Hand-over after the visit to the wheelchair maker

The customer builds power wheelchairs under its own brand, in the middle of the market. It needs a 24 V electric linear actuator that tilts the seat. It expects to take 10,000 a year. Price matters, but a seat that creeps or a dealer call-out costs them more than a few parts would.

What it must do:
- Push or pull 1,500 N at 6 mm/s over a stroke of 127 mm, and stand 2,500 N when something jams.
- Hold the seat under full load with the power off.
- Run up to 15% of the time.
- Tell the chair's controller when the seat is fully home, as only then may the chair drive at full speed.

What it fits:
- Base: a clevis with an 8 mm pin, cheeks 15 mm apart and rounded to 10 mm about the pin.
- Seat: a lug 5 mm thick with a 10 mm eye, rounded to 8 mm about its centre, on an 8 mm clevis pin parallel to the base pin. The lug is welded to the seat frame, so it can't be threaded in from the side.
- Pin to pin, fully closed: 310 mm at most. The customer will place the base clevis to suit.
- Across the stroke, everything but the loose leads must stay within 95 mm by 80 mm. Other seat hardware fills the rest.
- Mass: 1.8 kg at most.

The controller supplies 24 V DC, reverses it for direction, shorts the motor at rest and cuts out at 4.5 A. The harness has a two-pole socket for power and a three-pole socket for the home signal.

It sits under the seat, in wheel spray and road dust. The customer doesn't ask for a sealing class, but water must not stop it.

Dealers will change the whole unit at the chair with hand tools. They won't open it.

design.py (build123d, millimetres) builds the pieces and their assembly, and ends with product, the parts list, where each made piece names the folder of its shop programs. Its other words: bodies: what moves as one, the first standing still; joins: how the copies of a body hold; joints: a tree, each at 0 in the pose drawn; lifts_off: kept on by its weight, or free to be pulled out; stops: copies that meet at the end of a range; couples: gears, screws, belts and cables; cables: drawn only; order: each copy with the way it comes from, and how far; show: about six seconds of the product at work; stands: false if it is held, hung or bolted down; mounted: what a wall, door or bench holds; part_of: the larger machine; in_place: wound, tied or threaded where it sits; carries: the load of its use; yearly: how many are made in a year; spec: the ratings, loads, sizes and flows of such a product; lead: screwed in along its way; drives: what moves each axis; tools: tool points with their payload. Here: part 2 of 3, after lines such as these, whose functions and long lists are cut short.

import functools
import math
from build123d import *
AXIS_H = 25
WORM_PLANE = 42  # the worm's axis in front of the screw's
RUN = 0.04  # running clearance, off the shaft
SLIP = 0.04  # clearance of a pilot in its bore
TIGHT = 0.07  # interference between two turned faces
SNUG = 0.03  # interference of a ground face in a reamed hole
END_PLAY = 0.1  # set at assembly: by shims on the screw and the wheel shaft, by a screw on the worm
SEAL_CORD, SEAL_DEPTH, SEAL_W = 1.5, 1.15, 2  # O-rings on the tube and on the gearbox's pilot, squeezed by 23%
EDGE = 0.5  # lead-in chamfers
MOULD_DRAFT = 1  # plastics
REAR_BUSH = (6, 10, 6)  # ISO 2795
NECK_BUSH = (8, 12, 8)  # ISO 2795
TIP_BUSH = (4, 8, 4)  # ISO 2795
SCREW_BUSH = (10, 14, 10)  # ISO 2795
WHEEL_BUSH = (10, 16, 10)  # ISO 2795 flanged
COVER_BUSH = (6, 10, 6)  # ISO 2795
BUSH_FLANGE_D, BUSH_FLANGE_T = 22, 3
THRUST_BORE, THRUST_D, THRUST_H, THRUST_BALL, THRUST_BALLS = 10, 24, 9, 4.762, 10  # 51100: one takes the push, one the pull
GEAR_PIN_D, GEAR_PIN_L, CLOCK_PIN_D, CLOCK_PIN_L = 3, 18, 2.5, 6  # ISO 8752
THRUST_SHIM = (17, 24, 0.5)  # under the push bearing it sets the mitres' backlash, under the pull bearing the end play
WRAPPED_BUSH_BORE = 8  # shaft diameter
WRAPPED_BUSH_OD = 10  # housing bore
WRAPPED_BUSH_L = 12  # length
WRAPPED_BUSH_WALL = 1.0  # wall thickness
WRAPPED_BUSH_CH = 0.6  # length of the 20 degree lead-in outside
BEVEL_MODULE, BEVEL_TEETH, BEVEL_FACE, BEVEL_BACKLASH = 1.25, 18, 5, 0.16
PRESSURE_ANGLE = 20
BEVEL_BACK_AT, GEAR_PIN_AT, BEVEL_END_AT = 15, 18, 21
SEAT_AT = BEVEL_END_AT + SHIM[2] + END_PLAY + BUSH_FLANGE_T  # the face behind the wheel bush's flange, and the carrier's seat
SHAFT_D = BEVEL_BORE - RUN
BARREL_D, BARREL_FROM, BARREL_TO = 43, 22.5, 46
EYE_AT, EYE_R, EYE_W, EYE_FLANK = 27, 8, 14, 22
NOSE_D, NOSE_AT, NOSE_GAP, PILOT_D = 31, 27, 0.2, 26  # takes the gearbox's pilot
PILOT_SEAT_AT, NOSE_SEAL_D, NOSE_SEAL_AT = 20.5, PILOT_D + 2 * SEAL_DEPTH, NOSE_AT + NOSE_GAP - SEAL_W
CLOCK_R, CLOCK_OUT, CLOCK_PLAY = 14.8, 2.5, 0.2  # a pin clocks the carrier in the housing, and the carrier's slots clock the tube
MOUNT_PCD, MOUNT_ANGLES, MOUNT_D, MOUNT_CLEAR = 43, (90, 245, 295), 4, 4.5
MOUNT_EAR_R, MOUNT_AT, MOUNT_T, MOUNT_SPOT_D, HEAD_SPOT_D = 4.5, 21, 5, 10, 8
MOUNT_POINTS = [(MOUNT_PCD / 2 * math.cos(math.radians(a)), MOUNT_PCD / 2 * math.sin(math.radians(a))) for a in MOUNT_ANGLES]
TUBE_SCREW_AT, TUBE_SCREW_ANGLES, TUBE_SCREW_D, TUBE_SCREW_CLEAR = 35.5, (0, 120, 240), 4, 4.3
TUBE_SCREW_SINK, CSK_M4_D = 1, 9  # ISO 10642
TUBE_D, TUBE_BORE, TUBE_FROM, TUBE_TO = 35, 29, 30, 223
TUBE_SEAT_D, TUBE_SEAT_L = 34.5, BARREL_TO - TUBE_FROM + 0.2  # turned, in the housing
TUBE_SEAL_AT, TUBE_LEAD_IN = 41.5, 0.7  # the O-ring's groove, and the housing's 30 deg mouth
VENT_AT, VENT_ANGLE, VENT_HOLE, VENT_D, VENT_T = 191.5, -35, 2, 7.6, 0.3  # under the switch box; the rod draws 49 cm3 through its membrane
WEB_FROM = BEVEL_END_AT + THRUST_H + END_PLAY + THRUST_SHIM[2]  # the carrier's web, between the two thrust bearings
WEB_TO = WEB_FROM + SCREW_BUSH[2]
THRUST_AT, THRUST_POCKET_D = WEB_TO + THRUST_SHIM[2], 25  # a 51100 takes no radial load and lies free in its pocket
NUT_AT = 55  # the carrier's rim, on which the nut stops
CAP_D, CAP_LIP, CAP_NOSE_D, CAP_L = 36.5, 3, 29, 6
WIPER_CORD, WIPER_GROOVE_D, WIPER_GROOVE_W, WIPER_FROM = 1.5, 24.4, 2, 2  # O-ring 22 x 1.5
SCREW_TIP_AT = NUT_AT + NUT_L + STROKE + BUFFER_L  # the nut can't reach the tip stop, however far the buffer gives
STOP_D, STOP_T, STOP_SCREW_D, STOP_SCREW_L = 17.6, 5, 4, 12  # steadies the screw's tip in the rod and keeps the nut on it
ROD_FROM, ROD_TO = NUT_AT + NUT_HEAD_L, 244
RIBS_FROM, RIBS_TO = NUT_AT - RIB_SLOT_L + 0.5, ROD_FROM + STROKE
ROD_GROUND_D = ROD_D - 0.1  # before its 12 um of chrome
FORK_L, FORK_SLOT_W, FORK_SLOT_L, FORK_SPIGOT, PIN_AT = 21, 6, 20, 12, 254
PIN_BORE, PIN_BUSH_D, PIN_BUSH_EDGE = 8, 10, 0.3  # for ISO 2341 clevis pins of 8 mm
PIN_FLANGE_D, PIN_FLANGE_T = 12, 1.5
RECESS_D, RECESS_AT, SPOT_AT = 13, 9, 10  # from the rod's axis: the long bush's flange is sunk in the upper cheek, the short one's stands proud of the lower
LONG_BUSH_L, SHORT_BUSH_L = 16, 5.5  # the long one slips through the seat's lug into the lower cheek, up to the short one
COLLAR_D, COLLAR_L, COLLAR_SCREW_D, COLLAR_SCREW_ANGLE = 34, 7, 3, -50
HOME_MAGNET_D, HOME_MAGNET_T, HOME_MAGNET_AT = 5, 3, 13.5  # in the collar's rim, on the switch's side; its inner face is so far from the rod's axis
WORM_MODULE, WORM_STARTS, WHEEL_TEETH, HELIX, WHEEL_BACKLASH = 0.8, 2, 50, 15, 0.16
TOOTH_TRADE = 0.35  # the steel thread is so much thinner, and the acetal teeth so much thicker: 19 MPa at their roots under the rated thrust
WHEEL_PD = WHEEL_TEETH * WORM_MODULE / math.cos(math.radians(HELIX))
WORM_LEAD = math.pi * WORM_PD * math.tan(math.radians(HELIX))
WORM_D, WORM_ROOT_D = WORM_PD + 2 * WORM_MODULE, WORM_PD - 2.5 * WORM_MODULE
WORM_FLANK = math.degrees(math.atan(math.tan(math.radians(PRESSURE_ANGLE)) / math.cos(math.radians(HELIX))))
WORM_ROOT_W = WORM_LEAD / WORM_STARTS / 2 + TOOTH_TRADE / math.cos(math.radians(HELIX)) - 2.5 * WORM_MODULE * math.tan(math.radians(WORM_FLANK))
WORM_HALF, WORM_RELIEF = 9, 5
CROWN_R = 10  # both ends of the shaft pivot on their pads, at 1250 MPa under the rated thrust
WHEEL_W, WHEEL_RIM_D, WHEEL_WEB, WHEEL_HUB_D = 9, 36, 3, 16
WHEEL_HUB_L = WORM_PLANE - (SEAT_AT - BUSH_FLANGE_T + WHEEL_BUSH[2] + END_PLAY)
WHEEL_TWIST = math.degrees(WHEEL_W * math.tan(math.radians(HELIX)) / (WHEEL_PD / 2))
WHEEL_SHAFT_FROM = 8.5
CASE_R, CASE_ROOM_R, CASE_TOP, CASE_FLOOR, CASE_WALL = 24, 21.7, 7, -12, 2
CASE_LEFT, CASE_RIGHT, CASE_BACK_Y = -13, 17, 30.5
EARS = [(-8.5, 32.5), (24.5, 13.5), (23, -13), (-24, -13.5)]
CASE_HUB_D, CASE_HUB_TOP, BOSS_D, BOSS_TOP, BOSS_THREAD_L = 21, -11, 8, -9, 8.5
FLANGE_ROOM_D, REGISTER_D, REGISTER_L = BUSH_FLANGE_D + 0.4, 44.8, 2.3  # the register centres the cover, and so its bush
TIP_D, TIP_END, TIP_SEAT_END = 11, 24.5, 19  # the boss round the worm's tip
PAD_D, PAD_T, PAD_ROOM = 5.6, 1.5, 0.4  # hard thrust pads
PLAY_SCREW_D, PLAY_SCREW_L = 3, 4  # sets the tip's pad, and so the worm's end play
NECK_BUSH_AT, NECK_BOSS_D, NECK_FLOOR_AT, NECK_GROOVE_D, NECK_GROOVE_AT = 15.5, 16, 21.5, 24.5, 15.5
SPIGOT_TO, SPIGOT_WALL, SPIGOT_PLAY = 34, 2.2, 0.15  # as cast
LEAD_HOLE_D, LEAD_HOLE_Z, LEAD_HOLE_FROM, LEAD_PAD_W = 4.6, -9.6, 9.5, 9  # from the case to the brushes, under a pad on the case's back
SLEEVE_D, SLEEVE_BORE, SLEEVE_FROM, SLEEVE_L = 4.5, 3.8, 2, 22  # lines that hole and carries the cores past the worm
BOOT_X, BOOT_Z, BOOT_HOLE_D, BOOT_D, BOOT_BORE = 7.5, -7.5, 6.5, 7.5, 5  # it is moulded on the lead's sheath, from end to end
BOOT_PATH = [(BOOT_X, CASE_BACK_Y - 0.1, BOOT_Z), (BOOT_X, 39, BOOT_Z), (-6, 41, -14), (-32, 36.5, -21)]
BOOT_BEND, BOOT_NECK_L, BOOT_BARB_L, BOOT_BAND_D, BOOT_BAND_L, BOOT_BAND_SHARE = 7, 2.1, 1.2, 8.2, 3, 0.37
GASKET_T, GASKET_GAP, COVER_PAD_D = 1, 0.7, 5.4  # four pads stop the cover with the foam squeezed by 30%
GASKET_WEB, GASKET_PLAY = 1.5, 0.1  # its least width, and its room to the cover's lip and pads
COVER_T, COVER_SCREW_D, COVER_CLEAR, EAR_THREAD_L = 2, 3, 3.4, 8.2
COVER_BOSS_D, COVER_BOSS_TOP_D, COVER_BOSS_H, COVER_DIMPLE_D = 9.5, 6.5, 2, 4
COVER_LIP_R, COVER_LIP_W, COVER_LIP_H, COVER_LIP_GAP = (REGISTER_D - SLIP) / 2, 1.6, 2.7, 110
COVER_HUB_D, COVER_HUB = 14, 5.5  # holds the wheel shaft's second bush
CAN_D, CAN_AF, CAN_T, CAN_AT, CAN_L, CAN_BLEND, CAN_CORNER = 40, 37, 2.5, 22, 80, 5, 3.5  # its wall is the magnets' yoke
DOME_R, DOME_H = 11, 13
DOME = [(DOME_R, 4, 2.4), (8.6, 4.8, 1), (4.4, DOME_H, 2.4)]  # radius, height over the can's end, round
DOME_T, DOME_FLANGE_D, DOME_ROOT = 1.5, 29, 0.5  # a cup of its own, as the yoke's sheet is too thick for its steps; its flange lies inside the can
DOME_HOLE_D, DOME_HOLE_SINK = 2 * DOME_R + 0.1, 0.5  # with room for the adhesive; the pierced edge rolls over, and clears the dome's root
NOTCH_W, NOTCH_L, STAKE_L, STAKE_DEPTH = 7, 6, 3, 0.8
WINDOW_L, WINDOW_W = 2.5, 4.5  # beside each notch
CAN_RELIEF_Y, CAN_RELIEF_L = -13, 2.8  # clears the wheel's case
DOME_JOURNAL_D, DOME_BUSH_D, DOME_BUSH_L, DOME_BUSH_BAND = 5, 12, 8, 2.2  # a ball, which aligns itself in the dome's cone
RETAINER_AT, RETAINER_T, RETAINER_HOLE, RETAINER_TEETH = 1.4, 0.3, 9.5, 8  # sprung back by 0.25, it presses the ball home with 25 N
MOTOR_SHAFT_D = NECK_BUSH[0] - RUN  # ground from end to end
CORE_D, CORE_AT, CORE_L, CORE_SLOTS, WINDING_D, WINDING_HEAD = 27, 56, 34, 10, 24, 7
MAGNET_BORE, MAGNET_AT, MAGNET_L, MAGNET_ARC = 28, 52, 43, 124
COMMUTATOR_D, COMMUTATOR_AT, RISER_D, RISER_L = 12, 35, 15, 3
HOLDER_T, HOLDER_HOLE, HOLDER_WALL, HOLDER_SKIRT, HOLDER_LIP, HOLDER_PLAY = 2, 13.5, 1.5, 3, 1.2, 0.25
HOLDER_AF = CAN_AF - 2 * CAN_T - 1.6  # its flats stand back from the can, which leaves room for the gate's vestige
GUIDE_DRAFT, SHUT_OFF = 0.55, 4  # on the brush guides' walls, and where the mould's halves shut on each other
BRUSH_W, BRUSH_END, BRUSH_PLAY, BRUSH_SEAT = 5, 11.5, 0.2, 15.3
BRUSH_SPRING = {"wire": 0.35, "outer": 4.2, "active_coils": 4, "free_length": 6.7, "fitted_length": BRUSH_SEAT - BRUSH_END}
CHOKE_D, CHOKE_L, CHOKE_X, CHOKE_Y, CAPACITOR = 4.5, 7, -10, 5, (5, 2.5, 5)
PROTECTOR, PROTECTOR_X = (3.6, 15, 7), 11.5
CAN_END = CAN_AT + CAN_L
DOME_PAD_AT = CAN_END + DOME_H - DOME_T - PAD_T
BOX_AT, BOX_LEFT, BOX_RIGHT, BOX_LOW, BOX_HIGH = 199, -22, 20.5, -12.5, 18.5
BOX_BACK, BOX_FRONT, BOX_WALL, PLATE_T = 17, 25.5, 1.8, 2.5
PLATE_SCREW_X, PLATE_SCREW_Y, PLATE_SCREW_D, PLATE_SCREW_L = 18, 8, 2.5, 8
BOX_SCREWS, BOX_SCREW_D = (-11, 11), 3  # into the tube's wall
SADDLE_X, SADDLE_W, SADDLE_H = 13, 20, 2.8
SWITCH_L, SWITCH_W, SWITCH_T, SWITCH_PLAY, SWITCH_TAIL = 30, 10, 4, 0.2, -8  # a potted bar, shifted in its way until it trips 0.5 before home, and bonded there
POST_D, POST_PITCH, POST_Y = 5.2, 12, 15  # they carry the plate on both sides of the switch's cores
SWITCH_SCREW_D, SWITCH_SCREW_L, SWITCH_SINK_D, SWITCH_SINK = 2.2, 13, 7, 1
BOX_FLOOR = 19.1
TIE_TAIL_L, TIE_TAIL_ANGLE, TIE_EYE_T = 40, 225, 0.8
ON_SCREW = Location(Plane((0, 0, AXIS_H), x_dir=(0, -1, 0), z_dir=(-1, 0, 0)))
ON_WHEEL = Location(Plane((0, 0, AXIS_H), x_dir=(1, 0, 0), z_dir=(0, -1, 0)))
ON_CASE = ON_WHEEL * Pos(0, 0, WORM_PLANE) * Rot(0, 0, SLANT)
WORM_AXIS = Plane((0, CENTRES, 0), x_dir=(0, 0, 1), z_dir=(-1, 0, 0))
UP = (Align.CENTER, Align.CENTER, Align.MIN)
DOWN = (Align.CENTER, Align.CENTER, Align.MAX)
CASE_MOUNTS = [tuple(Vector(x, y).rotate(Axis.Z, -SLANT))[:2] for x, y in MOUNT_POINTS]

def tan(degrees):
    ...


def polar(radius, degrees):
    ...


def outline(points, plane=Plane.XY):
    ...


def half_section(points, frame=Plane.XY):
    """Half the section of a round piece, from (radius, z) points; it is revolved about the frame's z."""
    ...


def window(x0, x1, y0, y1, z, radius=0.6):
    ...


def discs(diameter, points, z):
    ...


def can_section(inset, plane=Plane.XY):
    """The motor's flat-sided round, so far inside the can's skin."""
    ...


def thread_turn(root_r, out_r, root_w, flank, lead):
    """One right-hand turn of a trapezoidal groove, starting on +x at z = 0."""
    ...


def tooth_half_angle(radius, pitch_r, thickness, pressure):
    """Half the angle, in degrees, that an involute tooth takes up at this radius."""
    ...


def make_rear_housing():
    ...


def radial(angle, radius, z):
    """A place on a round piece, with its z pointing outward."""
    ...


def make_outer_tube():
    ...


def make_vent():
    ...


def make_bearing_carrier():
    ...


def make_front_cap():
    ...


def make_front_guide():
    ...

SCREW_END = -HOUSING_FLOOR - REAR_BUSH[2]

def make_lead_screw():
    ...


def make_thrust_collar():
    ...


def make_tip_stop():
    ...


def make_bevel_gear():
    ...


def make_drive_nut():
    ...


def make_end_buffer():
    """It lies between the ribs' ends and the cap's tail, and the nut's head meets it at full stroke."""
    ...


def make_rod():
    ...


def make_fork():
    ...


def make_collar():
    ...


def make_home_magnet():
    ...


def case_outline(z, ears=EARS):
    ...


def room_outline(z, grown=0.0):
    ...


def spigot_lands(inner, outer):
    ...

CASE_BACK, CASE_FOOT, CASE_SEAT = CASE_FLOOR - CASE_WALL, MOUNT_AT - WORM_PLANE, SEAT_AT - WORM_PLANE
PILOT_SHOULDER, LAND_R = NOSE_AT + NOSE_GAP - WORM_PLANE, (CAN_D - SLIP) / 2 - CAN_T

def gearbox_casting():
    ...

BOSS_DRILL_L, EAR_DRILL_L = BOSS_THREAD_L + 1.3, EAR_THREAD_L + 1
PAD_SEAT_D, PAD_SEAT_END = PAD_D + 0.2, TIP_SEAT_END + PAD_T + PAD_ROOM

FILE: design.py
def make_gearbox():
    with BuildPart() as case:
        add(gearbox_casting())
        pilot, room, bush = (PILOT_D - SLIP) / 2, FLANGE_ROOM_D / 2, WHEEL_BUSH[1] / 2
        revolve(half_section([(0, CASE_FOOT - 1), (pilot + 3, CASE_FOOT - 1), (pilot + 3, PILOT_SHOULDER), (pilot, PILOT_SHOULDER), (pilot, CASE_FOOT + EDGE), (pilot - EDGE, CASE_FOOT),
                              (room, CASE_FOOT), (room, CASE_SEAT), (bush + EDGE, CASE_SEAT), (bush, CASE_SEAT + EDGE), (bush, 0), (0, 0)]), Axis.Z, mode=Mode.SUBTRACT)
        extrude(discs(REGISTER_D, [(0, 0)], CASE_TOP), amount=-REGISTER_L, mode=Mode.SUBTRACT)
        add(spigot_lands(LAND_R, LAND_R + 1), mode=Mode.SUBTRACT)
        with Locations(*[(x, y, CASE_FOOT) for x, y in CASE_MOUNTS]):
            Cylinder(BOSS_D / 2 + 1, 1, align=DOWN, mode=Mode.SUBTRACT)
            Cylinder(MOUNT_D / 2, BOSS_THREAD_L, align=UP, mode=Mode.SUBTRACT)
            Cylinder(1.65, BOSS_DRILL_L, align=UP, mode=Mode.SUBTRACT)
        with Locations(*[(x, y, CASE_TOP) for x, y in EARS]):
            Cylinder(COVER_SCREW_D / 2, EAR_THREAD_L, align=DOWN, mode=Mode.SUBTRACT)
            Cylinder(1.25, EAR_DRILL_L, align=DOWN, mode=Mode.SUBTRACT)
        neck, tip, pad = NECK_BUSH[1] / 2, TIP_BUSH[1] / 2, PAD_SEAT_D / 2
        revolve(half_section([(0, SPIGOT_TO), (neck, SPIGOT_TO), (neck, NECK_BUSH_AT), (tip + 0.5, NECK_BUSH_AT), (tip + 0.5, 0), (tip, 0), (tip, -TIP_SEAT_END), (pad, -TIP_SEAT_END),
                              (pad, -PAD_SEAT_END), (PLAY_SCREW_D / 2, -PAD_SEAT_END), (PLAY_SCREW_D / 2, -TIP_END), (0, -TIP_END)], WORM_AXIS),
                Axis(WORM_AXIS.origin, WORM_AXIS.z_dir), mode=Mode.SUBTRACT)
        with Locations(Location(WORM_AXIS) * Pos(LEAD_HOLE_Z, 0, LEAD_HOLE_FROM)):
            Cylinder(LEAD_HOLE_D / 2, SPIGOT_TO - LEAD_HOLE_FROM, align=UP, mode=Mode.SUBTRACT)
        with Locations(Location((BOOT_X, CASE_BACK_Y, BOOT_Z), (90, 0, 0))):
            Cylinder(BOOT_HOLE_D / 2, 6, mode=Mode.SUBTRACT)
    return case.part


def make_cover_gasket():
    notch = COVER_PAD_D + 2 * GASKET_PLAY
    with BuildPart() as gasket:
        extrude(case_outline(0, []), amount=GASKET_T)
        extrude(room_outline(0, COVER_LIP_R + GASKET_PLAY - CASE_ROOM_R), amount=GASKET_T, mode=Mode.SUBTRACT)
        extrude(discs(notch + 2 * GASKET_WEB, EARS[:1], 0), amount=GASKET_T)  # it bends round the pad by the worm at its full width
        extrude(case_outline(0, []), amount=GASKET_T, mode=Mode.INTERSECT)
        extrude(discs(notch, EARS[:1], 0), amount=GASKET_T, mode=Mode.SUBTRACT)
    return gasket.part


COVER_AT = CASE_TOP + GASKET_GAP


def make_gear_cover():
    with BuildPart() as cover:
        extrude(case_outline(0), amount=COVER_T)
        chamfer(cover.faces().sort_by(Axis.Z)[-1].edges(), 0.4)
        extrude(discs(COVER_PAD_D, EARS, 0), amount=-GASKET_GAP)
        Cylinder(CASE_R + GASKET_PLAY, GASKET_GAP, align=DOWN, mode=Mode.SUBTRACT)  # the pads stay outside the gasket's round
        top = COVER_T + COVER_BOSS_H
        revolve(half_section([(0, -COVER_HUB), (COVER_HUB_D / 2, -COVER_HUB), (COVER_HUB_D / 2 + 0.1, -0.5), (COVER_HUB_D / 2 + 0.6, 0), (COVER_BOSS_D / 2, COVER_T),
                              (COVER_BOSS_TOP_D / 2 + 0.3, COVER_T + 0.7), (COVER_BOSS_TOP_D / 2, top - 0.4), (COVER_BOSS_TOP_D / 2 - 0.4, top), (COVER_DIMPLE_D / 2 + 0.3, top),
                              (COVER_DIMPLE_D / 2, top - 0.5), (0, top - 0.5)]), Axis.Z)
        seat, floor = (COVER_BUSH[1] - TIGHT) / 2, COVER_BUSH[2] - COVER_HUB
        revolve(half_section([(0, -COVER_HUB), (seat + 0.3, -COVER_HUB), (seat, 0.3 - COVER_HUB), (seat, floor), (0, floor)]), Axis.Z, mode=Mode.SUBTRACT)
        lip = [(COVER_LIP_R - COVER_LIP_W, 0), (COVER_LIP_R - COVER_LIP_W + 0.1, -COVER_LIP_H), (COVER_LIP_R - 0.3, -COVER_LIP_H), (COVER_LIP_R, 0.5 - COVER_LIP_H), (COVER_LIP_R, 0)]
        revolve(Rot(0, 0, 90 + COVER_LIP_GAP / 2) * half_section(lip), Axis.Z, 360 - COVER_LIP_GAP)  # it centres the cover in the case's register
        extrude(discs(COVER_CLEAR, EARS, 0), amount=COVER_T, both=True, mode=Mode.SUBTRACT)
    return cover.part


def wheel_blank():
    """The wheel as moulded on its shaft, about its middle plane."""
    tip, rim, hub, lean = WHEEL_PD / 2 + WORM_MODULE, WHEEL_RIM_D / 2, WHEEL_HUB_D / 2, 0.2
    dish = [(rim - lean - 0.6, WHEEL_WEB / 2), (rim - lean, WHEEL_WEB / 2 + 0.6), (rim, WHEEL_W / 2), (tip, WHEEL_W / 2)]
    boss = [(hub + lean + 0.6, -WHEEL_WEB / 2), (hub + lean, -WHEEL_WEB / 2 - 0.6), (hub, -WHEEL_HUB_L), (SHAFT_D / 2, -WHEEL_HUB_L)]
    with BuildPart() as blank:
        revolve(half_section([(SHAFT_D / 2, WHEEL_WEB / 2), *dish, (tip + 0.05, 0), *[(r, -z) for r, z in dish[::-1]], *boss]), Axis.Z)
    return blank.part


@functools.cache
def make_worm_wheel():
    pitch_r, across = WHEEL_PD / 2, math.cos(math.radians(HELIX))
    pressure, thickness = math.atan(tan(PRESSURE_ANGLE) / across), (math.pi * WORM_MODULE / 2 + TOOTH_TRADE - WHEEL_BACKLASH) / across
    radii = [pitch_r + WORM_MODULE * k for k in (-1.25, -0.2, 1.2)]
    flank = [(r, 180 / WHEEL_TEETH - tooth_half_angle(r, pitch_r, thickness, pressure)) for r in radii]
    with BuildSketch(Plane.XY.offset(-WHEEL_W / 2)) as gap:
        with BuildLine():
            sides = [[polar(r, 180 / WHEEL_TEETH + way * a) for r, a in flank] for way in (1, -1)]
            ThreePointArc(*sides[0])
            ThreePointArc(*sides[1])
            Line(sides[0][0], sides[1][0])
            Line(sides[0][2], sides[1][2])
        make_face()
    cut = Solid.extrude_linear_with_rotation(gap.sketch.face(), (0, 0, 0), (0, 0, WHEEL_W), WHEEL_TWIST)
    with BuildPart() as wheel:
        add(wheel_blank())
        with PolarLocations(0, WHEEL_TEETH):
            add(cut, mode=Mode.SUBTRACT)
    return wheel.part


WHEEL_SHAFT_STEP, WHEEL_SHAFT_TO, WHEEL_JOURNAL_R = WORM_PLANE + WHEEL_WEB / 2, WORM_PLANE + COVER_AT - COVER_HUB + COVER_BUSH[2] - 0.4, (COVER_BUSH[0] - RUN) / 2
WHEEL_SHAFT_OUT = [(SHAFT_D / 2 - EDGE, WHEEL_SHAFT_FROM), (SHAFT_D / 2, WHEEL_SHAFT_FROM + EDGE), (SHAFT_D / 2, WHEEL_SHAFT_STEP), (WHEEL_JOURNAL_R, WHEEL_SHAFT_STEP),
                   (WHEEL_JOURNAL_R, WHEEL_SHAFT_TO - EDGE), (WHEEL_JOURNAL_R - EDGE, WHEEL_SHAFT_TO)]


def make_wheel_shaft():
    with BuildPart() as shaft:
        revolve(half_section([(0, WHEEL_SHAFT_FROM), *WHEEL_SHAFT_OUT, (0, WHEEL_SHAFT_TO)]), Axis.Z)
        with Locations(radial(90, 0, GEAR_PIN_AT)):
            Cylinder(GEAR_PIN_D / 2, 2 * SHAFT_D, mode=Mode.SUBTRACT)
    return shaft.part


# ---- Motor, along the worm's axis with z = 0 over the wheel's centre
def crown_drop(radius):
    return CROWN_R - math.sqrt(CROWN_R ** 2 - radius ** 2)


WORM_TIP, WORM_END = END_PLAY - TIP_SEAT_END, DOME_PAD_AT - END_PLAY
TIP_R, TAIL_R = (TIP_BUSH[0] - RUN) / 2, (DOME_JOURNAL_D - RUN) / 2
TIP_RIM, TAIL_RIM = WORM_TIP + crown_drop(TIP_R - EDGE), WORM_END - crown_drop(TAIL_R - EDGE)
WORM_NOSE = [(TIP_R - EDGE, TIP_RIM), (TIP_R, TIP_RIM + EDGE), (TIP_R, -WORM_HALF - 1), (WORM_D / 2, 1 - WORM_HALF)]
WORM_NECK = [(WORM_D / 2, WORM_HALF), (WORM_ROOT_D / 2 - 0.05, WORM_HALF), (WORM_ROOT_D / 2 - 0.05, WORM_HALF + WORM_RELIEF), (MOTOR_SHAFT_D / 2, WORM_HALF + WORM_RELIEF)]
WORM_TAIL = [(MOTOR_SHAFT_D / 2, CAN_END - 1.5), (MOTOR_SHAFT_D / 2 - EDGE, CAN_END - 0.5), (TAIL_R, CAN_END - 0.5), (TAIL_R, TAIL_RIM - EDGE), (TAIL_R - EDGE, TAIL_RIM)]


@functools.cache
def make_worm_shaft():
    groove = thread_turn(WORM_ROOT_D / 2, WORM_D / 2 + 0.1, WORM_ROOT_W, WORM_FLANK, WORM_LEAD)
    with BuildPart() as shaft:
        with BuildSketch(Plane.XZ):
            with BuildLine():
                Polyline(*WORM_NOSE, *WORM_NECK, *WORM_TAIL)
                RadiusArc(WORM_TAIL[-1], (0, WORM_END), -CROWN_R)
                Line((0, WORM_END), (0, WORM_TIP))
                RadiusArc((0, WORM_TIP), WORM_NOSE[0], -CROWN_R)
            make_face()
        revolve(axis=Axis.Z)
        for start in range(WORM_STARTS):
            for k in range(-3, 2):
                add(Pos(0, 0, k * WORM_LEAD) * Rot(0, 0, start * 360 / WORM_STARTS) * groove, mode=Mode.SUBTRACT, clean=False)
    return shaft.part


def can_form(inset):
    """The can as a solid, so far inside its skin, with z = 0 at its mouth."""
    with BuildPart() as form:
        extrude(can_section(inset), amount=CAN_L - inset)
        fillet(form.faces().sort_by(Axis.Z)[-1].edges(), CAN_CORNER - inset)
    return form.part


CAN_NOTCH = [(-NOTCH_W / 2, -1), (NOTCH_W / 2, -1), (NOTCH_W / 2, NOTCH_L), (-NOTCH_W / 2 - WINDOW_W, NOTCH_L), (-NOTCH_W / 2 - WINDOW_W, NOTCH_L - WINDOW_L), (-NOTCH_W / 2, NOTCH_L - WINDOW_L)]
CAN_RELIEF = [(-CAN_D / 2 - 1, -1), (CAN_RELIEF_Y, -1), (CAN_RELIEF_Y, CAN_RELIEF_L), (-CAN_D / 2 - 1, CAN_RELIEF_L)]


@functools.cache
def can_as_drawn():
    with BuildPart() as can:
        add(can_form(0))
        add(can_form(CAN_T), mode=Mode.SUBTRACT)
        for cut in (CAN_NOTCH, CAN_RELIEF):
            extrude(outline(cut, Plane.YZ), amount=CAN_D, both=True, mode=Mode.SUBTRACT)
        with Locations((0, 0, CAN_L - CAN_T)):
            Cylinder(DOME_HOLE_D / 2, CAN_T, align=UP, mode=Mode.SUBTRACT)
            Cone(DOME_HOLE_D / 2 + DOME_HOLE_SINK, DOME_HOLE_D / 2, DOME_HOLE_SINK, align=UP, mode=Mode.SUBTRACT)
    return can.part


def make_motor_can():
    with BuildPart() as can:
        add(can_as_drawn())
        with Locations((0, 0, NOTCH_L)):  # the two tabs, staked into the gearbox's pockets
            with PolarLocations(CAN_AF / 2 - STAKE_DEPTH / 2, 2):
                Box(STAKE_DEPTH, NOTCH_W, STAKE_L, align=UP, mode=Mode.SUBTRACT)
            with PolarLocations(CAN_AF / 2 - CAN_T - STAKE_DEPTH / 2, 2):
                Box(STAKE_DEPTH, NOTCH_W, STAKE_L, align=UP)
    return can.part


def dome_form(inset, radius):
    """All that lies under the dome's skin, so far inside it and out to this radius, with z = 0 at the can's end."""
    corners, under, beyond = [(DOME_R, -CAN_T, DOME_ROOT), *DOME], -CAN_T - DOME_H, radius + 5
    with BuildSketch() as section:
        with BuildLine():
            Polyline((-5, under - 5), (beyond, under - 5), (beyond, -CAN_T), *[(r, z) for r, z, _ in corners], (-5, DOME_H), close=True)
        make_face()
        for r, z, size in corners:
            fillet(section.vertices().sort_by_distance((r, z, 0))[0], size)
        if inset:
            offset(amount=-inset)
        add(window(0, radius, under, 2 * DOME_H, 0, 0), mode=Mode.INTERSECT)
    with BuildPart() as form:
        revolve(Plane.XZ * section.sketch, Axis.Z)
    return form.part


def make_motor_dome():
    with BuildPart() as dome:
        add(dome_form(0, DOME_FLANGE_D / 2))
        add(dome_form(DOME_T, DOME_FLANGE_D), mode=Mode.SUBTRACT)
    return dome.part


DOME_SLOPE = (DOME[1][0] - DOME[2][0]) / (DOME[2][1] - DOME[1][1])
DOME_BUSH_AT = CAN_END + DOME[1][1] + (DOME[1][0] - (DOME_T + DOME_BUSH_D / 2) * math.hypot(1, DOME_SLOPE)) / DOME_SLOPE  # the ball's centre, where the cone seats it


def ball_point(z):
    return math.sqrt((DOME_BUSH_D / 2) ** 2 - z ** 2), z


def make_dome_bush():
    """A ball with a band behind its equator, on which the press's punch ends."""
    ball, bore, half = DOME_BUSH_D / 2, DOME_JOURNAL_D / 2, DOME_BUSH_L / 2
    with BuildPart() as bush:
        with BuildSketch(Plane.XZ):
            with BuildLine():
                Polyline(ball_point(half), (bore, half), (bore, 0.3 - half), (bore + 0.3, -half), ball_point(-half))
                RadiusArc(ball_point(-half), ball_point(-DOME_BUSH_BAND), -ball)
                Polyline(ball_point(-DOME_BUSH_BAND), (ball, -DOME_BUSH_BAND), (ball, 0))
                RadiusArc((ball, 0), ball_point(half), -ball)
            make_face()
        revolve(axis=Axis.Z)
    return bush.part


RETAINER_BITE, RETAINER_NOTCH_D = 0.2, 3.5  # its teeth bend back and bite as it is pushed in
RETAINER_D = 2 * (DOME_R - DOME_T + RETAINER_BITE)


def make_bush_retainer():
    with BuildPart() as retainer:
        with BuildSketch():
            Circle(RETAINER_D / 2)
            Circle(RETAINER_HOLE / 2, mode=Mode.SUBTRACT)
            with PolarLocations(RETAINER_D / 2, RETAINER_TEETH):
                Circle(RETAINER_NOTCH_D / 2, mode=Mode.SUBTRACT)
        extrude(amount=RETAINER_T)
    return retainer.part


def make_thrust_pad():
    with BuildPart() as pad:
        Cylinder(PAD_D / 2, PAD_T, align=UP)
    return pad.part


GUIDE_HALF, GUIDE_TOP, GUIDE_FROM = (BRUSH_W + BRUSH_PLAY) / 2, HOLDER_T + BRUSH_W + BRUSH_PLAY, HOLDER_HOLE / 2 + 0.3
GUIDE_H = GUIDE_TOP + HOLDER_LIP


def lip_edge(z):
    """From the brushes' middle to the lips' inner faces, which lean, and run on down to the edges of the brushes' floor."""
    return GUIDE_HALF - HOLDER_LIP + (z - GUIDE_TOP) * tan(SHUT_OFF)


def guide_mouth(z):
    return GUIDE_FROM + (z - HOLDER_T) * tan(SHUT_OFF)


def spring_seat(z):
    return BRUSH_SEAT + (z - HOLDER_T - BRUSH_W / 2) * tan(GUIDE_DRAFT)


def brush_slots():
    """The slots under the guides' lips, which open into the middle hole."""
    def section(x, y, z, mouth):
        return window(x * lip_edge(z), x * (GUIDE_HALF + (GUIDE_TOP - z) * tan(GUIDE_DRAFT)), y * mouth, y * spring_seat(GUIDE_TOP + HOLDER_T - z), z, 0)

    with BuildPart() as slots:
        Cylinder(HOLDER_HOLE / 2, HOLDER_T, align=UP)
        for x in (1, -1):
            for y in (1, -1):
                loft([section(x, y, z, 0) for z in (0, HOLDER_T)])
                loft([section(x, y, z, guide_mouth(z)) for z in (HOLDER_T, GUIDE_TOP)])
    return slots.part


def make_brush_holder():
    skirt, wall, end = CAN_T + SPIGOT_PLAY + SPIGOT_WALL + HOLDER_PLAY, GUIDE_HALF + HOLDER_WALL, BRUSH_SEAT + HOLDER_WALL
    with BuildPart() as holder:
        with BuildSketch():
            add(can_section(CAN_T + HOLDER_PLAY))
            Rectangle(HOLDER_AF, CAN_D, mode=Mode.INTERSECT)
        extrude(amount=HOLDER_T)
        with BuildSketch():  # two skirts centre and clock it in the gearbox's neck
            add(can_section(skirt))
            add(can_section(skirt + HOLDER_WALL), mode=Mode.SUBTRACT)
            Rectangle(12, CAN_D, mode=Mode.SUBTRACT)
        extrude(amount=-HOLDER_SKIRT)
        for y in (1, -1):
            leans = [(z, (z - HOLDER_T) * tan(GUIDE_DRAFT)) for z in (HOLDER_T, GUIDE_H)]
            loft([window(lean - wall, wall - lean, y * guide_mouth(z), y * (end - lean), z) for z, lean in leans])
            post = window(-GUIDE_HALF, GUIDE_HALF, y * (BRUSH_SEAT + 0.1), y * (end - 0.1), GUIDE_H, 0.3)  # the magnet holds it down
            extrude(post, amount=MAGNET_AT - SPIGOT_TO - GUIDE_H - HOLDER_PLAY, taper=GUIDE_DRAFT)
        add(brush_slots(), mode=Mode.SUBTRACT)
        loft([window(-lip_edge(z), lip_edge(z), -spring_seat(z), spring_seat(z), z, 0) for z in (HOLDER_T, GUIDE_H)], mode=Mode.SUBTRACT)  # the gap between the lips
        extrude(discs(2.2, [(CHOKE_X, CHOKE_Y), (CHOKE_X, -CHOKE_Y)], 0), amount=HOLDER_T, mode=Mode.SUBTRACT)
    return holder.part


def coil_spring(sizes):
    with BuildPart() as spring:
        Cylinder(sizes["outer"] / 2, sizes["fitted_length"], align=UP)
        Cylinder(sizes["outer"] / 2 - sizes["wire"], sizes["fitted_length"], align=UP, mode=Mode.SUBTRACT)
    return spring.part


def make_brush_spring():
    return coil_spring(BRUSH_SPRING)


def make_magnet():
    outer = CAN_D / 2 - CAN_T - 0.05
    with BuildPart() as magnet:
        revolve(half_section([(MAGNET_BORE / 2, 0), (outer, 0), (outer, MAGNET_L), (MAGNET_BORE / 2, MAGNET_L)]), Axis.Z, MAGNET_ARC)
    return magnet.part


def slot_section(z):
    with BuildSketch(Plane.XY.offset(z)) as slots:
        with PolarLocations(0, CORE_SLOTS):
            Polygon((6.5, -0.9), (WINDING_D / 2 - 0.4, -2.6), (WINDING_D / 2 - 0.4, 2.6), (6.5, 0.9), align=None)
    return slots.sketch


def make_armature_core():
    with BuildPart() as core:
        Cylinder(CORE_D / 2, CORE_L, align=UP)
        Cylinder((MOTOR_SHAFT_D - SNUG) / 2, CORE_L, align=UP, mode=Mode.SUBTRACT)
        extrude(slot_section(0), amount=CORE_L, mode=Mode.SUBTRACT)
        with PolarLocations(WINDING_D / 2 + 0.5, CORE_SLOTS):
            Box(3, 1.6, CORE_L, align=UP, mode=Mode.SUBTRACT)
    return core.part


def make_armature_winding():
    with BuildPart() as winding:
        with Locations((0, 0, -WINDING_HEAD), (0, 0, CORE_L)):
            Cylinder(WINDING_D / 2, WINDING_HEAD, align=UP)
        ends = winding.edges().filter_by(GeomType.CIRCLE).group_by(Axis.Z)
        fillet(ends[0] + ends[-1], 4)
        Cylinder(MOTOR_SHAFT_D / 2 + 1, 4 * CORE_L, mode=Mode.SUBTRACT)
        extrude(slot_section(0), amount=CORE_L)
    return winding.part


def make_commutator():
    length = CORE_AT - WINDING_HEAD - COMMUTATOR_AT
    with BuildPart() as commutator:
        Cylinder(COMMUTATOR_D / 2, length, align=UP)
        chamfer(commutator.edges().group_by(Axis.Z)[0], EDGE)
        with Locations((0, 0, length)):
            with PolarLocations(RISER_D / 2 - 1, CORE_SLOTS, 180 / CORE_SLOTS):
                Box(2, 1.5, RISER_L, align=DOWN)
        with PolarLocations(COMMUTATOR_D / 2, CORE_SLOTS):
            Box(1.4, 0.4, length, align=UP, mode=Mode.SUBTRACT)
        Cylinder((MOTOR_SHAFT_D - SNUG) / 2, length, align=UP, mode=Mode.SUBTRACT)
    return commutator.part


def make_brush():
    with BuildPart() as brush:
        extrude(window(-BRUSH_W / 2, BRUSH_W / 2, 0, BRUSH_END, 0, 0), amount=BRUSH_W)
        Cylinder(COMMUTATOR_D / 2 + 0.01, BRUSH_W, align=UP, mode=Mode.SUBTRACT)
    return brush.part


def make_choke():
    with BuildPart() as choke:
        Cylinder(CHOKE_D / 2, CHOKE_L, align=UP)
        fillet(choke.edges().group_by(Axis.Z)[-1], 0.8)
    return choke.part


def make_capacitor():
    with BuildPart() as capacitor:
        Box(*CAPACITOR, align=UP)
        fillet(capacitor.edges().filter_by(Axis.Z), 0.8)
    return capacitor.part


def make_protector():
    with BuildPart() as protector:
        Box(*PROTECTOR, align=UP)
        fillet(protector.edges().filter_by(Axis.Y), 0.8)
    return protector.part


def make_lead_sleeve():
    with BuildPart() as sleeve:
        Cylinder(SLEEVE_D / 2, SLEEVE_L, align=UP)
        Cylinder(SLEEVE_BORE / 2, SLEEVE_L, align=UP, mode=Mode.SUBTRACT)
    return sleeve.part


def boot_line():
    with BuildLine() as path:
        FilletPolyline(*BOOT_PATH, radius=BOOT_BEND)
    return path.wire()


def make_cable_boot():
    with BuildPart() as boot:
        with BuildSketch(Plane(BOOT_PATH[0], z_dir=(0, 1, 0))):
            Circle(BOOT_D / 2)
            Circle(BOOT_BORE / 2, mode=Mode.SUBTRACT)
        sweep(path=boot_line())
        with BuildSketch(Plane(boot_line() ^ BOOT_BAND_SHARE)):
            Circle(BOOT_BAND_D / 2)
            Circle((BOOT_D + BOOT_BORE) / 4, mode=Mode.SUBTRACT)
        extrude(amount=BOOT_BAND_L / 2, both=True)
        with BuildSketch(Plane(BOOT_PATH[0], z_dir=(0, 1, 0))):
            Circle(BOOT_HOLE_D / 2 + 0.1)
            Circle(BOOT_BORE / 2, mode=Mode.SUBTRACT)
        extrude(amount=-BOOT_NECK_L)
        with Locations(Plane(BOOT_PATH[0], z_dir=(0, -1, 0)).offset(BOOT_NECK_L)):  # the barb behind the wall
            Cone(BOOT_D / 2, BOOT_HOLE_D / 2 - 0.2, BOOT_BARB_L, align=UP)
            Cylinder(BOOT_BORE / 2, BOOT_BARB_L, align=UP, mode=Mode.SUBTRACT)
    return boot.part


# ---- Home switch
PLATE_SCREWS = [(x * PLATE_SCREW_X, y * PLATE_SCREW_Y) for x in (-1, 1) for y in (1, -1)]
SWITCH_SCREWS = [(x * POST_PITCH / 2, POST_Y) for x in (-1, 1)]
SWITCH_ROOM, WAY_HALF, RAIL_Z = 10.1, SWITCH_W / 2 + SWITCH_PLAY, BOX_FRONT - SWITCH_PLAY - SWITCH_T  # the room is for the switch's cores
SWITCH_BOSS_Z = 13

def make_switch_box():
    deep, left, right = BOX_FRONT - BOX_FLOOR, BOX_LEFT + BOX_WALL, BOX_RIGHT - BOX_WALL
    beside, over = PLATE_SCREW_X - 3, PLATE_SCREW_Y + 3
    with BuildPart() as box:
        extrude(window(BOX_LEFT, BOX_RIGHT, BOX_LOW, BOX_HIGH, BOX_BACK, 1.2), amount=BOX_FRONT - BOX_BACK, taper=MOULD_DRAFT)
        for x in (-SADDLE_X, SADDLE_X):  # saddles
            extrude(window(x - 0.9, x + 0.9, -SADDLE_W / 2, SADDLE_W / 2, BOX_BACK), amount=-SADDLE_H, taper=MOULD_DRAFT)
        extrude(discs(5, SWITCH_SCREWS, BOX_BACK), amount=SWITCH_BOSS_Z - BOX_BACK, taper=MOULD_DRAFT)
        Cylinder(TUBE_D / 2, 100, rotation=(0, 90, 0), mode=Mode.SUBTRACT)
        pockets = [window(-SWITCH_ROOM, SWITCH_ROOM, 0, BOX_HIGH + 2, BOX_FRONT), window(left, right, -3.4, 3.4, BOX_FRONT),
                   window(-beside, beside, BOX_LOW + BOX_WALL, -WAY_HALF - BOX_WALL, BOX_FRONT)]
        for side, end in ((-1, left), (1, right)):
            inner = side * (SWITCH_ROOM + BOX_WALL)
            pockets += [window(inner, end, over, BOX_HIGH - BOX_WALL, BOX_FRONT), window(inner, side * beside, WAY_HALF + BOX_WALL, over + 2, BOX_FRONT)]
        for pocket in pockets:
            extrude(pocket, amount=-deep, taper=MOULD_DRAFT, mode=Mode.SUBTRACT)
        extrude(window(BOX_LEFT - 2, 0, -WAY_HALF - 0.05, WAY_HALF + 0.05, BOX_FRONT), amount=RAIL_Z - BOX_FRONT, taper=MOULD_DRAFT, mode=Mode.SUBTRACT)  # the switch's way
        extrude(discs(POST_D, SWITCH_SCREWS, BOX_FLOOR - 1), amount=deep + 1, taper=MOULD_DRAFT)
        extrude(discs(SWITCH_SCREW_D + 0.4, SWITCH_SCREWS, BOX_FRONT), amount=-deep, taper=0.5, mode=Mode.SUBTRACT)
        extrude(discs(0.82 * PLATE_SCREW_D, PLATE_SCREWS, BOX_FRONT), amount=PLATE_T - PLATE_SCREW_L - 1, taper=0.5, mode=Mode.SUBTRACT)
        extrude(discs(0.82 * SWITCH_SCREW_D, SWITCH_SCREWS, BOX_FLOOR), amount=SWITCH_BOSS_Z - BOX_FLOOR, taper=0.5, mode=Mode.SUBTRACT)
        extrude(discs(COVER_CLEAR, [(x, 0) for x in BOX_SCREWS], BOX_FLOOR), amount=-3, mode=Mode.SUBTRACT)
    return box.part


def make_switch_plate():
    with BuildPart() as plate:
        extrude(window(BOX_LEFT + 0.1, BOX_RIGHT + 0.6, BOX_LOW + 0.1, BOX_HIGH - 0.1, 0, 1.2), amount=PLATE_T)
        chamfer(plate.faces().sort_by(Axis.Z)[-1].edges(), 0.3)
        with Locations(*[(x, y, PLATE_T) for x, y in PLATE_SCREWS]):
            CounterSinkHole(PLATE_SCREW_D / 2 + 0.15, PLATE_SCREW_D, counter_sink_angle=90)
        with Locations(*[(x, y, PLATE_T) for x, y in SWITCH_SCREWS]):
            Hole(SWITCH_SCREW_D / 2 + 0.15)
        extrude(discs(SWITCH_SINK_D - 1, SWITCH_SCREWS, PLATE_T), amount=-SWITCH_SINK, taper=15, mode=Mode.SUBTRACT)
    return plate.part


def make_switch():
    """A reed potted in a bar, near the end toward the collar; its cores leave the other end."""
    with BuildPart() as switch:
        extrude(window(SWITCH_TAIL - SWITCH_L, SWITCH_TAIL, -SWITCH_W / 2, SWITCH_W / 2, 0), amount=SWITCH_T)
    return switch.part


# ---- Standard parts
def sintered_bush(bore, outside, length, flanged=False):
    with BuildPart() as bush:
        with Locations((0, 0, BUSH_FLANGE_T - length if flanged else 0)):
            Cylinder(outside / 2, length, align=UP)
            Cylinder(bore / 2, length, align=UP, mode=Mode.SUBTRACT)
        if flanged:
            Cylinder(BUSH_FLANGE_D / 2, BUSH_FLANGE_T, align=UP)
            Cylinder(bore / 2, BUSH_FLANGE_T, align=UP, mode=Mode.SUBTRACT)
        rims = bush.edges().filter_by(GeomType.CIRCLE).group_by(Axis.Z)
        chamfer(rims[0] + rims[-1], 0.4)
    return bush.part


def pin_bush(outside, length):
    """Its flange seats on z = 0, and its body points to -z."""
    with BuildPart() as bush:
        Cylinder(PIN_FLANGE_D / 2, PIN_FLANGE_T, align=UP)
        Cylinder(outside / 2, length - PIN_FLANGE_T, align=DOWN)
        Cylinder(PIN_BORE / 2, 2 * length, mode=Mode.SUBTRACT)
        rims = bush.edges().filter_by(GeomType.CIRCLE).group_by(Axis.Z)
        chamfer(rims[0] + rims[-1], PIN_BUSH_EDGE)
    return bush.part


def make_wrapped_bush_bush():
    lead = WRAPPED_BUSH_CH * math.tan(math.radians(20))
    with BuildPart() as bush:
        Cylinder(WRAPPED_BUSH_OD / 2, WRAPPED_BUSH_L, align=(Align.CENTER, Align.CENTER, Align.MIN))
        chamfer(bush.edges().filter_by(GeomType.CIRCLE), WRAPPED_BUSH_CH, lead, reference=bush.faces().filter_by(GeomType.CYLINDER)[0])
        Cylinder(WRAPPED_BUSH_BORE / 2, 3 * WRAPPED_BUSH_L, mode=Mode.SUBTRACT)
        chamfer(bush.edges().filter_by(GeomType.CIRCLE).filter_by(lambda e: abs(e.radius - WRAPPED_BUSH_BORE / 2) < 0.01), 0.2 * WRAPPED_BUSH_WALL)
        with Locations((0, -WRAPPED_BUSH_OD / 2, 0)):
            Box(0.1 + 0.008 * WRAPPED_BUSH_OD, WRAPPED_BUSH_OD, 3 * WRAPPED_BUSH_L, mode=Mode.SUBTRACT)  # the joint
    return bush.part


def shim(bore, outside, thickness):
    with BuildPart() as ring:
        Cylinder(outside / 2, thickness, align=UP)
        Cylinder(bore / 2, thickness, align=UP, mode=Mode.SUBTRACT)
    return ring.part


def thrust_washer(bore, outside):
    with BuildPart() as washer:
        Cylinder(outside / 2, (THRUST_H - 0.55 * THRUST_BALL) / 2, align=UP)
        Cylinder(bore / 2, THRUST_H, mode=Mode.SUBTRACT)
        fillet(washer.edges().filter_by(GeomType.CIRCLE).group_by(Axis.Z)[0], 0.3)
        with Locations((0, 0, THRUST_H / 2 + 0.02 * THRUST_BALL - 0.02)):
            Torus((THRUST_BORE + THRUST_D) / 4, 0.52 * THRUST_BALL, mode=Mode.SUBTRACT)
    return washer.part


def make_thrust_balls():
    track = (THRUST_BORE + THRUST_D) / 4
    with BuildPart() as balls:
        Cylinder(track + 0.58 * THRUST_BALL, 0.35 * THRUST_BALL)
        Cylinder(track - 0.58 * THRUST_BALL, THRUST_H, mode=Mode.SUBTRACT)
        with PolarLocations(track, THRUST_BALLS):
            Sphere(THRUST_BALL / 2)
    return balls.part


def spring_pin(d, length):
    with BuildPart() as pin:
        with Locations((0, 0, -length / 2)):
            Cylinder(d / 2, length)
            chamfer(pin.edges().filter_by(GeomType.CIRCLE), 0.2 * d, 0.1 * d)
            Cylinder(0.3 * d, length, mode=Mode.SUBTRACT)
        with Locations((0, -d / 2, -length / 2)):
            Box(0.12 * d, d, length, mode=Mode.SUBTRACT)
    return pin.part


def o_ring(bore, outside, cord):
    """As it lies between these two diameters."""
    with BuildPart() as ring:
        Torus((bore + outside) / 4, cord / 2)
    return ring.part


def screw(d, length, head, head_d, head_h, key=0, pointed=False):
    """head: "cap", "pan", "button", "flat" or "none"; key: the hexagon socket's size, or 0 for a cross recess."""
    r, rim, top = d / 2, head_d / 2, 0 if head in ("flat", "none") else head_h
    tip = [(0, -length), (0.3 * d, -length), (r, 0.5 * d - length)] if pointed else [(0, -length), (0.39 * d, -length), (r, 0.11 * d - length)]
    with BuildPart() as part:
        with BuildSketch(Plane.XZ):
            with BuildLine():
                if head in ("pan", "button"):
                    side = head_h * (0.42 if head == "pan" else 0.15)
                    Polyline((0.5 * rim, top), (0, top), *tip, (r, 0), (rim, 0), (rim, side))
                    RadiusArc((rim, side), (0.5 * rim, top), -0.9 * rim)
                else:
                    rest = {"cap": [(r, 0), (rim, 0), (rim, top - 0.1 * d), (rim - 0.1 * d, top)], "flat": [(r, r - rim), (rim, 0)], "none": [(r, 0)]}[head]
                    Polyline(*tip, *rest, (0, top), close=True)
            make_face()
        revolve(axis=Axis.Z)
        with BuildSketch(Plane.XY.offset(top)):
            if key:
                RegularPolygon(key / 2, 6, major_radius=False)
            else:
                Rectangle(0.55 * head_d, 0.2 * d)
                Rectangle(0.2 * d, 0.55 * head_d)
        extrude(amount=-0.45 * d, taper=0 if key else 8, mode=Mode.SUBTRACT)
    return part.part


def make_tie_tail():
    with BuildPart() as tie:
        Cylinder(2.6, TIE_EYE_T, align=UP)
        extrude(window(2.15, 2.6, -0.8, 0.8, 0, 0), amount=SWITCH_SINK + 0.5)
        extrude(window(2.15, TIE_TAIL_L, -1.4, 1.4, SWITCH_SINK, 0.3), amount=1)
        Cylinder(SWITCH_SCREW_D / 2 + 0.15, TIE_EYE_T, align=UP, mode=Mode.SUBTRACT)
    return tie.part


MOTOR_LEAD_D, SWITCH_LEAD_D, SHRINK_D, SHRINK_NOSE_D, CORE_WIRE_D, SWITCH_WIRE_D = BOOT_BORE, 4.6, 6.5, 5, 1.8, 1.6
MOTOR_LEAD = [(-57, -15, 48), (-74.5, -9, 46.5), (-106, -5, 47.5), (-138, -4.5, 51.5), (-168, -4.5, 54.5), (-184.5, 4, 52.5), (-189.5, 14.5, 46.5), (-182, 26.5, 38), (-158, 30.5, 32.5),
              (-130.5, 26, 33.5), (-114.5, 19.5, 46), (-114.5, 14.5, 53.5), (-126, 6.5, 60.5), (-141.5, 3, 74), (-141.5, 3, 91), (-130.5, 4, 111), (-114.5, 3, 120), (-96, 3, 122),
              (-76, 3, 117), (-62, 2, 101), (-54, -0.5, 80.5), (-60, -4, 62.5), (-73.5, -4.5, 49.5), (-90, 3.5, 45), (-105.5, 4.5, 46), (-126.5, 0.5, 60.5), (-137.5, -0.5, 78.5),
              (-135.5, 0, 95.5), (-127, 1.5, 107.5), (-106.5, 6.5, 115), (-91, 9, 104.5), (-83, 9.5, 86.5), (-84, 10.5, 65.5), (-94, 9.5, 52.5), (-111, 9.5, 48), (-126, 15, 57.5),
              (-133, 13.5, 80), (-133.5, 6.5, 97), (-126, 6.5, 106.5), (-110, 10, 108.5), (-98, 9.5, 97.5), (-93, 5.5, 82.5), (-93, 3, 72.5)]
SHRINK = [(-199, -22, 61), (-191, -20, 63), (-172, -13, 66.5)]
SWITCH_LEAD = [SHRINK[-1], (-157, -2.5, 65.5), (-142, 5.5, 56.5), (-127, 9, 46), (-106, 9.5, 43), (-86, 17, 50.5), (-75, 18, 71.5), (-72, 15, 89.5), (-76, 12, 105.5), (-88, 9, 116.5),
               (-105, 8.5, 120.5), (-119, 9, 117.5), (-129.5, 9, 110), (-137.5, 12.5, 93.5), (-136.5, 14.5, 71.5), (-123.5, 1.5, 51), (-106, -0.5, 45), (-85, -1.5, 50.5),
               (-81, -2.5, 68.5), (-87, -3, 89.5), (-100, -3, 105.5), (-114, -3, 113.5), (-128.5, -1, 112), (-143, 0, 107.5), (-155, 3.5, 98.5), (-157, 9, 86.5), (-148, 16, 75.5),
               (-129, 23, 64.5), (-106, 23.5, 64.5), (-97, 21, 79.5), (-101, 19, 94.5), (-113, 17, 103.5), (-124.5, 13.5, 100.5), (-130.5, 4.5, 86.5), (-131, -3, 74), (-126, -7, 65)]
PLUG_L, PLUG_PITCH, PLUG_T = 17, 4.2, 7
ON_MOTOR_PLUG = Location(Plane(MOTOR_LEAD[-1], x_dir=(1, 0, -0.25), z_dir=(-0.25, 0, -1)))
ON_SWITCH_PLUG = Location(Plane(SWITCH_LEAD[-1], x_dir=(0, 1, 0), z_dir=(1, 0, -0.8)))
TIE_W, TIE_T = 3.6, 1.1
TUBE_TIE_X = -106
TUBE_TIE = [(0, 0, TUBE_D / 2), (9, 23, 2.4), (-5, 22.5, 2.4)]  # what each tie goes round: across, up, radius
LOOP_TIE = [(0, -0.5, 2.4), (5, 2, 2.4)]
COIL_TIE = [(0, 2, 2.4), (-5, 2, 2.2), (-2.5, -3, 2.4), (2.5, -4.5, 2.4), (5, 1, 2.2)]
LEAD_TIE = [(-0.1, 0, SHRINK_D / 2), (0.1, 0, SHRINK_D / 2)]
FLAG_L, FLAG_W = 20, 7  # the lead tie's marker
COIL_TAIL, COIL_TAIL_X = [(1, 0), (-10, -2), (-29, 5.5), (-23, 10)], 12.5  # the coil tie's loose end
ON_TUBE_TIE = Location(Plane((TUBE_TIE_X, 0, AXIS_H), x_dir=(0, 1, 0), z_dir=(1, 0, 0)))
ON_LOOP_TIE = Location(Plane((-74, -9, 47), x_dir=(0, 1, 0), z_dir=(1, 0, 0.2)))
ON_COIL_TIE = Location(Plane((-128.5, 4, 110), x_dir=(0, 1, 0), z_dir=(0.8, 0, 0.6)))
ON_LEAD_TIE = Location(Plane((-174, -14, 66), x_dir=(-0.45, 1, 0), z_dir=(1, 0.45, 0.1)))


def band(circles, grown):
    """The outline of a strap drawn round these circles, which follow each other anticlockwise."""
    corners = []
    for (x0, y0, r0), (x1, y1, r1) in zip(circles, circles[1:] + circles[:1]):
        out = math.degrees(math.atan2(y1 - y0, x1 - x0) - math.acos((r0 - r1) / math.hypot(x1 - x0, y1 - y0)))
        corners += [(x + polar(r + grown, out)[0], y + polar(r + grown, out)[1]) for x, y, r in ((x0, y0, r0), (x1, y1, r1))]
    with BuildSketch() as sketch:
        add(outline(corners))
        for x, y, r in circles:
            with Locations((x, y)):
                Circle(r + grown)
    return sketch.sketch


def cable_tie(circles, turn=0):
    """Its head stands on the last circle, turned so far from the top."""
    x, y, r = circles[-1]
    with BuildPart() as tie:
        extrude(band(circles, TIE_T), amount=TIE_W / 2, both=True)
        extrude(Pos(x, y) * Rot(0, 0, turn) * window(-2.6, 2.6, r, r + 3.4, 0), amount=TIE_W / 2 + 0.9, both=True)
        extrude(band(circles, 0), amount=TIE_W, both=True, mode=Mode.SUBTRACT)
    return tie.part


def make_lead_tie():
    with BuildPart() as tie:
        add(cable_tie(LEAD_TIE, -100))
        extrude(window(-FLAG_W / 2, FLAG_W / 2, -SHRINK_D / 2 - TIE_T - 0.2, -SHRINK_D / 2 - 0.3, 0, 0.3), amount=FLAG_L / 2, both=True)
    return tie.part


def make_coil_tie():
    x, y, r = COIL_TIE[-1]
    with BuildPart() as tie:
        add(cable_tie(COIL_TIE, -90))
        extrude(window(x + r + TIE_T, COIL_TAIL_X + TIE_T, y - TIE_T / 2, y + TIE_T / 2, 0, 0), amount=TIE_W / 2, both=True)
        with BuildSketch(Plane.YZ.offset(COIL_TAIL_X)):
            with BuildLine():
                FilletPolyline(*COIL_TAIL, radius=TIE_W / 2 + 0.1)
            trace(line_width=TIE_W - 0.6)
        extrude(amount=TIE_T)
    return tie.part


def plug(poles):
    """A latched crimp housing, entered by its lead at z = 0."""
    with BuildPart() as housing:
        extrude(window(-poles * PLUG_PITCH / 2 - 0.6, poles * PLUG_PITCH / 2 + 0.6, -PLUG_T / 2, PLUG_T / 2, 0, 1.2), amount=PLUG_L)
        chamfer(housing.faces().sort_by(Axis.Z)[0].edges(), 1)
        extrude(window(-1.7, 1.7, PLUG_T / 2 - 0.5, PLUG_T / 2 + 1.6, 5, 0.3), amount=PLUG_L - 6)  # the latch, which also keys it
        with BuildSketch(Plane.XY.offset(PLUG_L)):
            with GridLocations(PLUG_PITCH, 1, poles, 1):
                Rectangle(3, 3)
        extrude(amount=-8, mode=Mode.SUBTRACT)
    return housing.part


BRUSH_Z = SPIGOT_TO + HOLDER_T + BRUSH_PLAY / 2
WHEEL_GEAR_TURN, WHEEL_TURN = 180 / BEVEL_TEETH, 90 - WHEEL_TWIST / 2

if __name__ == "__main__":
    bevel_gear, gear_pin, thrust_pad = make_bevel_gear(), spring_pin(GEAR_PIN_D, GEAR_PIN_L), make_thrust_pad()
    housing_washer, balls, shaft_washer, thrust_shim = thrust_washer(THRUST_BORE + 1, THRUST_D), make_thrust_balls(), thrust_washer(THRUST_BORE, THRUST_D - 0.2), shim(*THRUST_SHIM)
    magnet, brush, brush_spring, choke = make_magnet(), make_brush(), make_brush_spring(), make_choke()
    sunk_screw = screw(4, 12, "flat", 8.96, 0, key=2.5)
    mount_screw, cover_screw = screw(MOUNT_D, 12, "cap", 7, 4, key=3), screw(COVER_SCREW_D, 8, "pan", 5.6, 2.4)
    box_screw = screw(BOX_SCREW_D, 5, "button", 5.7, 1.65, key=2)
    plate_screw = screw(PLATE_SCREW_D, PLATE_SCREW_L, "flat", 2 * PLATE_SCREW_D, 0, pointed=True)
    switch_screw = screw(SWITCH_SCREW_D, SWITCH_SCREW_L, "pan", 4.2, 1.8, pointed=True)
    on_gear = ON_WHEEL * Rot(0, 0, WHEEL_GEAR_TURN)
    push_and_pull = (ON_SCREW * Pos(0, 0, THRUST_AT), ON_SCREW * Pos(0, 0, BEVEL_END_AT + THRUST_H) * Rot(180, 0, 0))
    sink_z = BOX_FRONT + PLATE_T - SWITCH_SINK
    assembly = Compound(children=[
        Pos(0, 0, AXIS_H) * make_rear_housing(),  # Rear housing-1
        Pos(EYE_AT, 0, AXIS_H - WRAPPED_BUSH_L / 2) * make_wrapped_bush_bush(),  # Eye bush-1
        ON_SCREW * Pos(0, 0, SCREW_END) * sintered_bush(*REAR_BUSH),  # Rear bush-1
        ON_SCREW * Pos(0, 0, SEAT_AT) * make_bearing_carrier(),  # Bearing carrier-1
        ON_SCREW * Pos(0, CLOCK_R, SEAT_AT + CLOCK_PIN_L - CLOCK_OUT) * spring_pin(CLOCK_PIN_D, CLOCK_PIN_L),  # Clock pin-1
        ON_SCREW * Pos(0, 0, WEB_FROM) * sintered_bush(*SCREW_BUSH),  # Screw bush-1
        *[ON_SCREW * Pos(0, 0, z) * thrust_shim for z in (WEB_TO, WEB_FROM - THRUST_SHIM[2])],  # Thrust shim
        *[place * housing_washer for place in push_and_pull],  # Thrust housing washer
        *[place * Pos(0, 0, THRUST_H / 2) * balls for place in push_and_pull],  # Thrust balls
        *[place * Pos(0, 0, THRUST_H) * Rot(180, 0, 0) * shaft_washer for place in push_and_pull],  # Thrust shaft washer
        ON_SCREW * Pos(0, 0, THRUST_AT + THRUST_H) * make_thrust_collar(),  # Thrust collar-1
        ON_SCREW * make_lead_screw(),  # Lead screw-1
        ON_SCREW * bevel_gear,  # Bevel gear-1
        ON_SCREW * radial(90, GEAR_PIN_L / 2, GEAR_PIN_AT) * gear_pin,  # Gear pin-1
        ON_SCREW * Pos(0, 0, SCREW_TIP_AT) * make_tip_stop(),  # Tip stop-1
        ON_SCREW * Pos(0, 0, SCREW_TIP_AT + STOP_T) * sunk_screw,  # Stop screw-1
        ON_SCREW * Pos(0, 0, TUBE_FROM) * make_outer_tube(),  # Outer tube-1
        *[ON_SCREW * radial(a, BARREL_D / 2 - TUBE_SCREW_SINK, TUBE_SCREW_AT) * sunk_screw for a in TUBE_SCREW_ANGLES],  # Tube screw
        ON_SCREW * Pos(0, 0, TUBE_SEAL_AT + SEAL_W / 2) * o_ring(TUBE_SEAT_D - 2 * SEAL_DEPTH, TUBE_SEAT_D, SEAL_CORD),  # Tube seal-1
        ON_SCREW * Pos(0, 0, VENT_AT) * Rot(0, 0, VENT_ANGLE) * make_vent(),  # Vent-1
        ON_SCREW * Pos(0, 0, TUBE_TO) * make_front_cap(),  # Front cap-1
        ON_SCREW * Pos(0, 0, TUBE_TO + CAP_L) * make_front_guide(),  # Front guide-1
        ON_SCREW * Pos(0, 0, TUBE_TO + CAP_L + WIPER_FROM + WIPER_GROOVE_W / 2) * o_ring(ROD_GROUND_D, WIPER_GROOVE_D, WIPER_CORD),  # Wiper-1
        ON_SCREW * Pos(0, 0, NUT_AT) * make_drive_nut(),  # Drive nut-1
        ON_SCREW * Pos(0, 0, ROD_FROM) * make_rod(),  # Rod-1
        ON_SCREW * Pos(0, 0, RIBS_TO) * make_end_buffer(),  # End buffer-1
        ON_SCREW * Pos(0, 0, ROD_TO) * make_fork(),  # Fork-1
        ON_SCREW * radial(270, SPOT_AT, PIN_AT) * pin_bush(PIN_BUSH_D, SHORT_BUSH_L),  # Short pin bush-1
        ON_SCREW * radial(90, RECESS_AT, PIN_AT) * pin_bush(PIN_BUSH_D - RUN, LONG_BUSH_L),  # Long pin bush-1
        ON_SCREW * Pos(0, 0, ROD_TO - COLLAR_L) * make_collar(),  # Collar-1
        ON_SCREW * radial(0, HOME_MAGNET_AT, ROD_TO - COLLAR_L / 2) * make_home_magnet(),  # Home magnet-1
        ON_SCREW * radial(COLLAR_SCREW_ANGLE, ROD_GROUND_D / 2 + 3, ROD_TO - COLLAR_L / 2) * screw(COLLAR_SCREW_D, 3, "none", 3, 0, key=1.5),  # Collar screw-1
        ON_CASE * make_gearbox(),  # Gearbox-1
        ON_WHEEL * Pos(0, 0, NOSE_SEAL_AT + SEAL_W / 2) * o_ring(PILOT_D, NOSE_SEAL_D, SEAL_CORD),  # Pilot seal-1
        *[ON_WHEEL * Pos(x, y, MOUNT_AT - MOUNT_T) * Rot(180, 0, 0) * mount_screw for x, y in MOUNT_POINTS],  # Mount screw
        ON_WHEEL * Pos(0, 0, SEAT_AT) * Rot(180, 0, 0) * sintered_bush(*WHEEL_BUSH, flanged=True),  # Wheel bush-1
        on_gear * make_wheel_shaft(),  # Wheel shaft-1
        on_gear * bevel_gear,  # Bevel gear-2
        on_gear * radial(90, GEAR_PIN_L / 2, GEAR_PIN_AT) * gear_pin,  # Gear pin-2
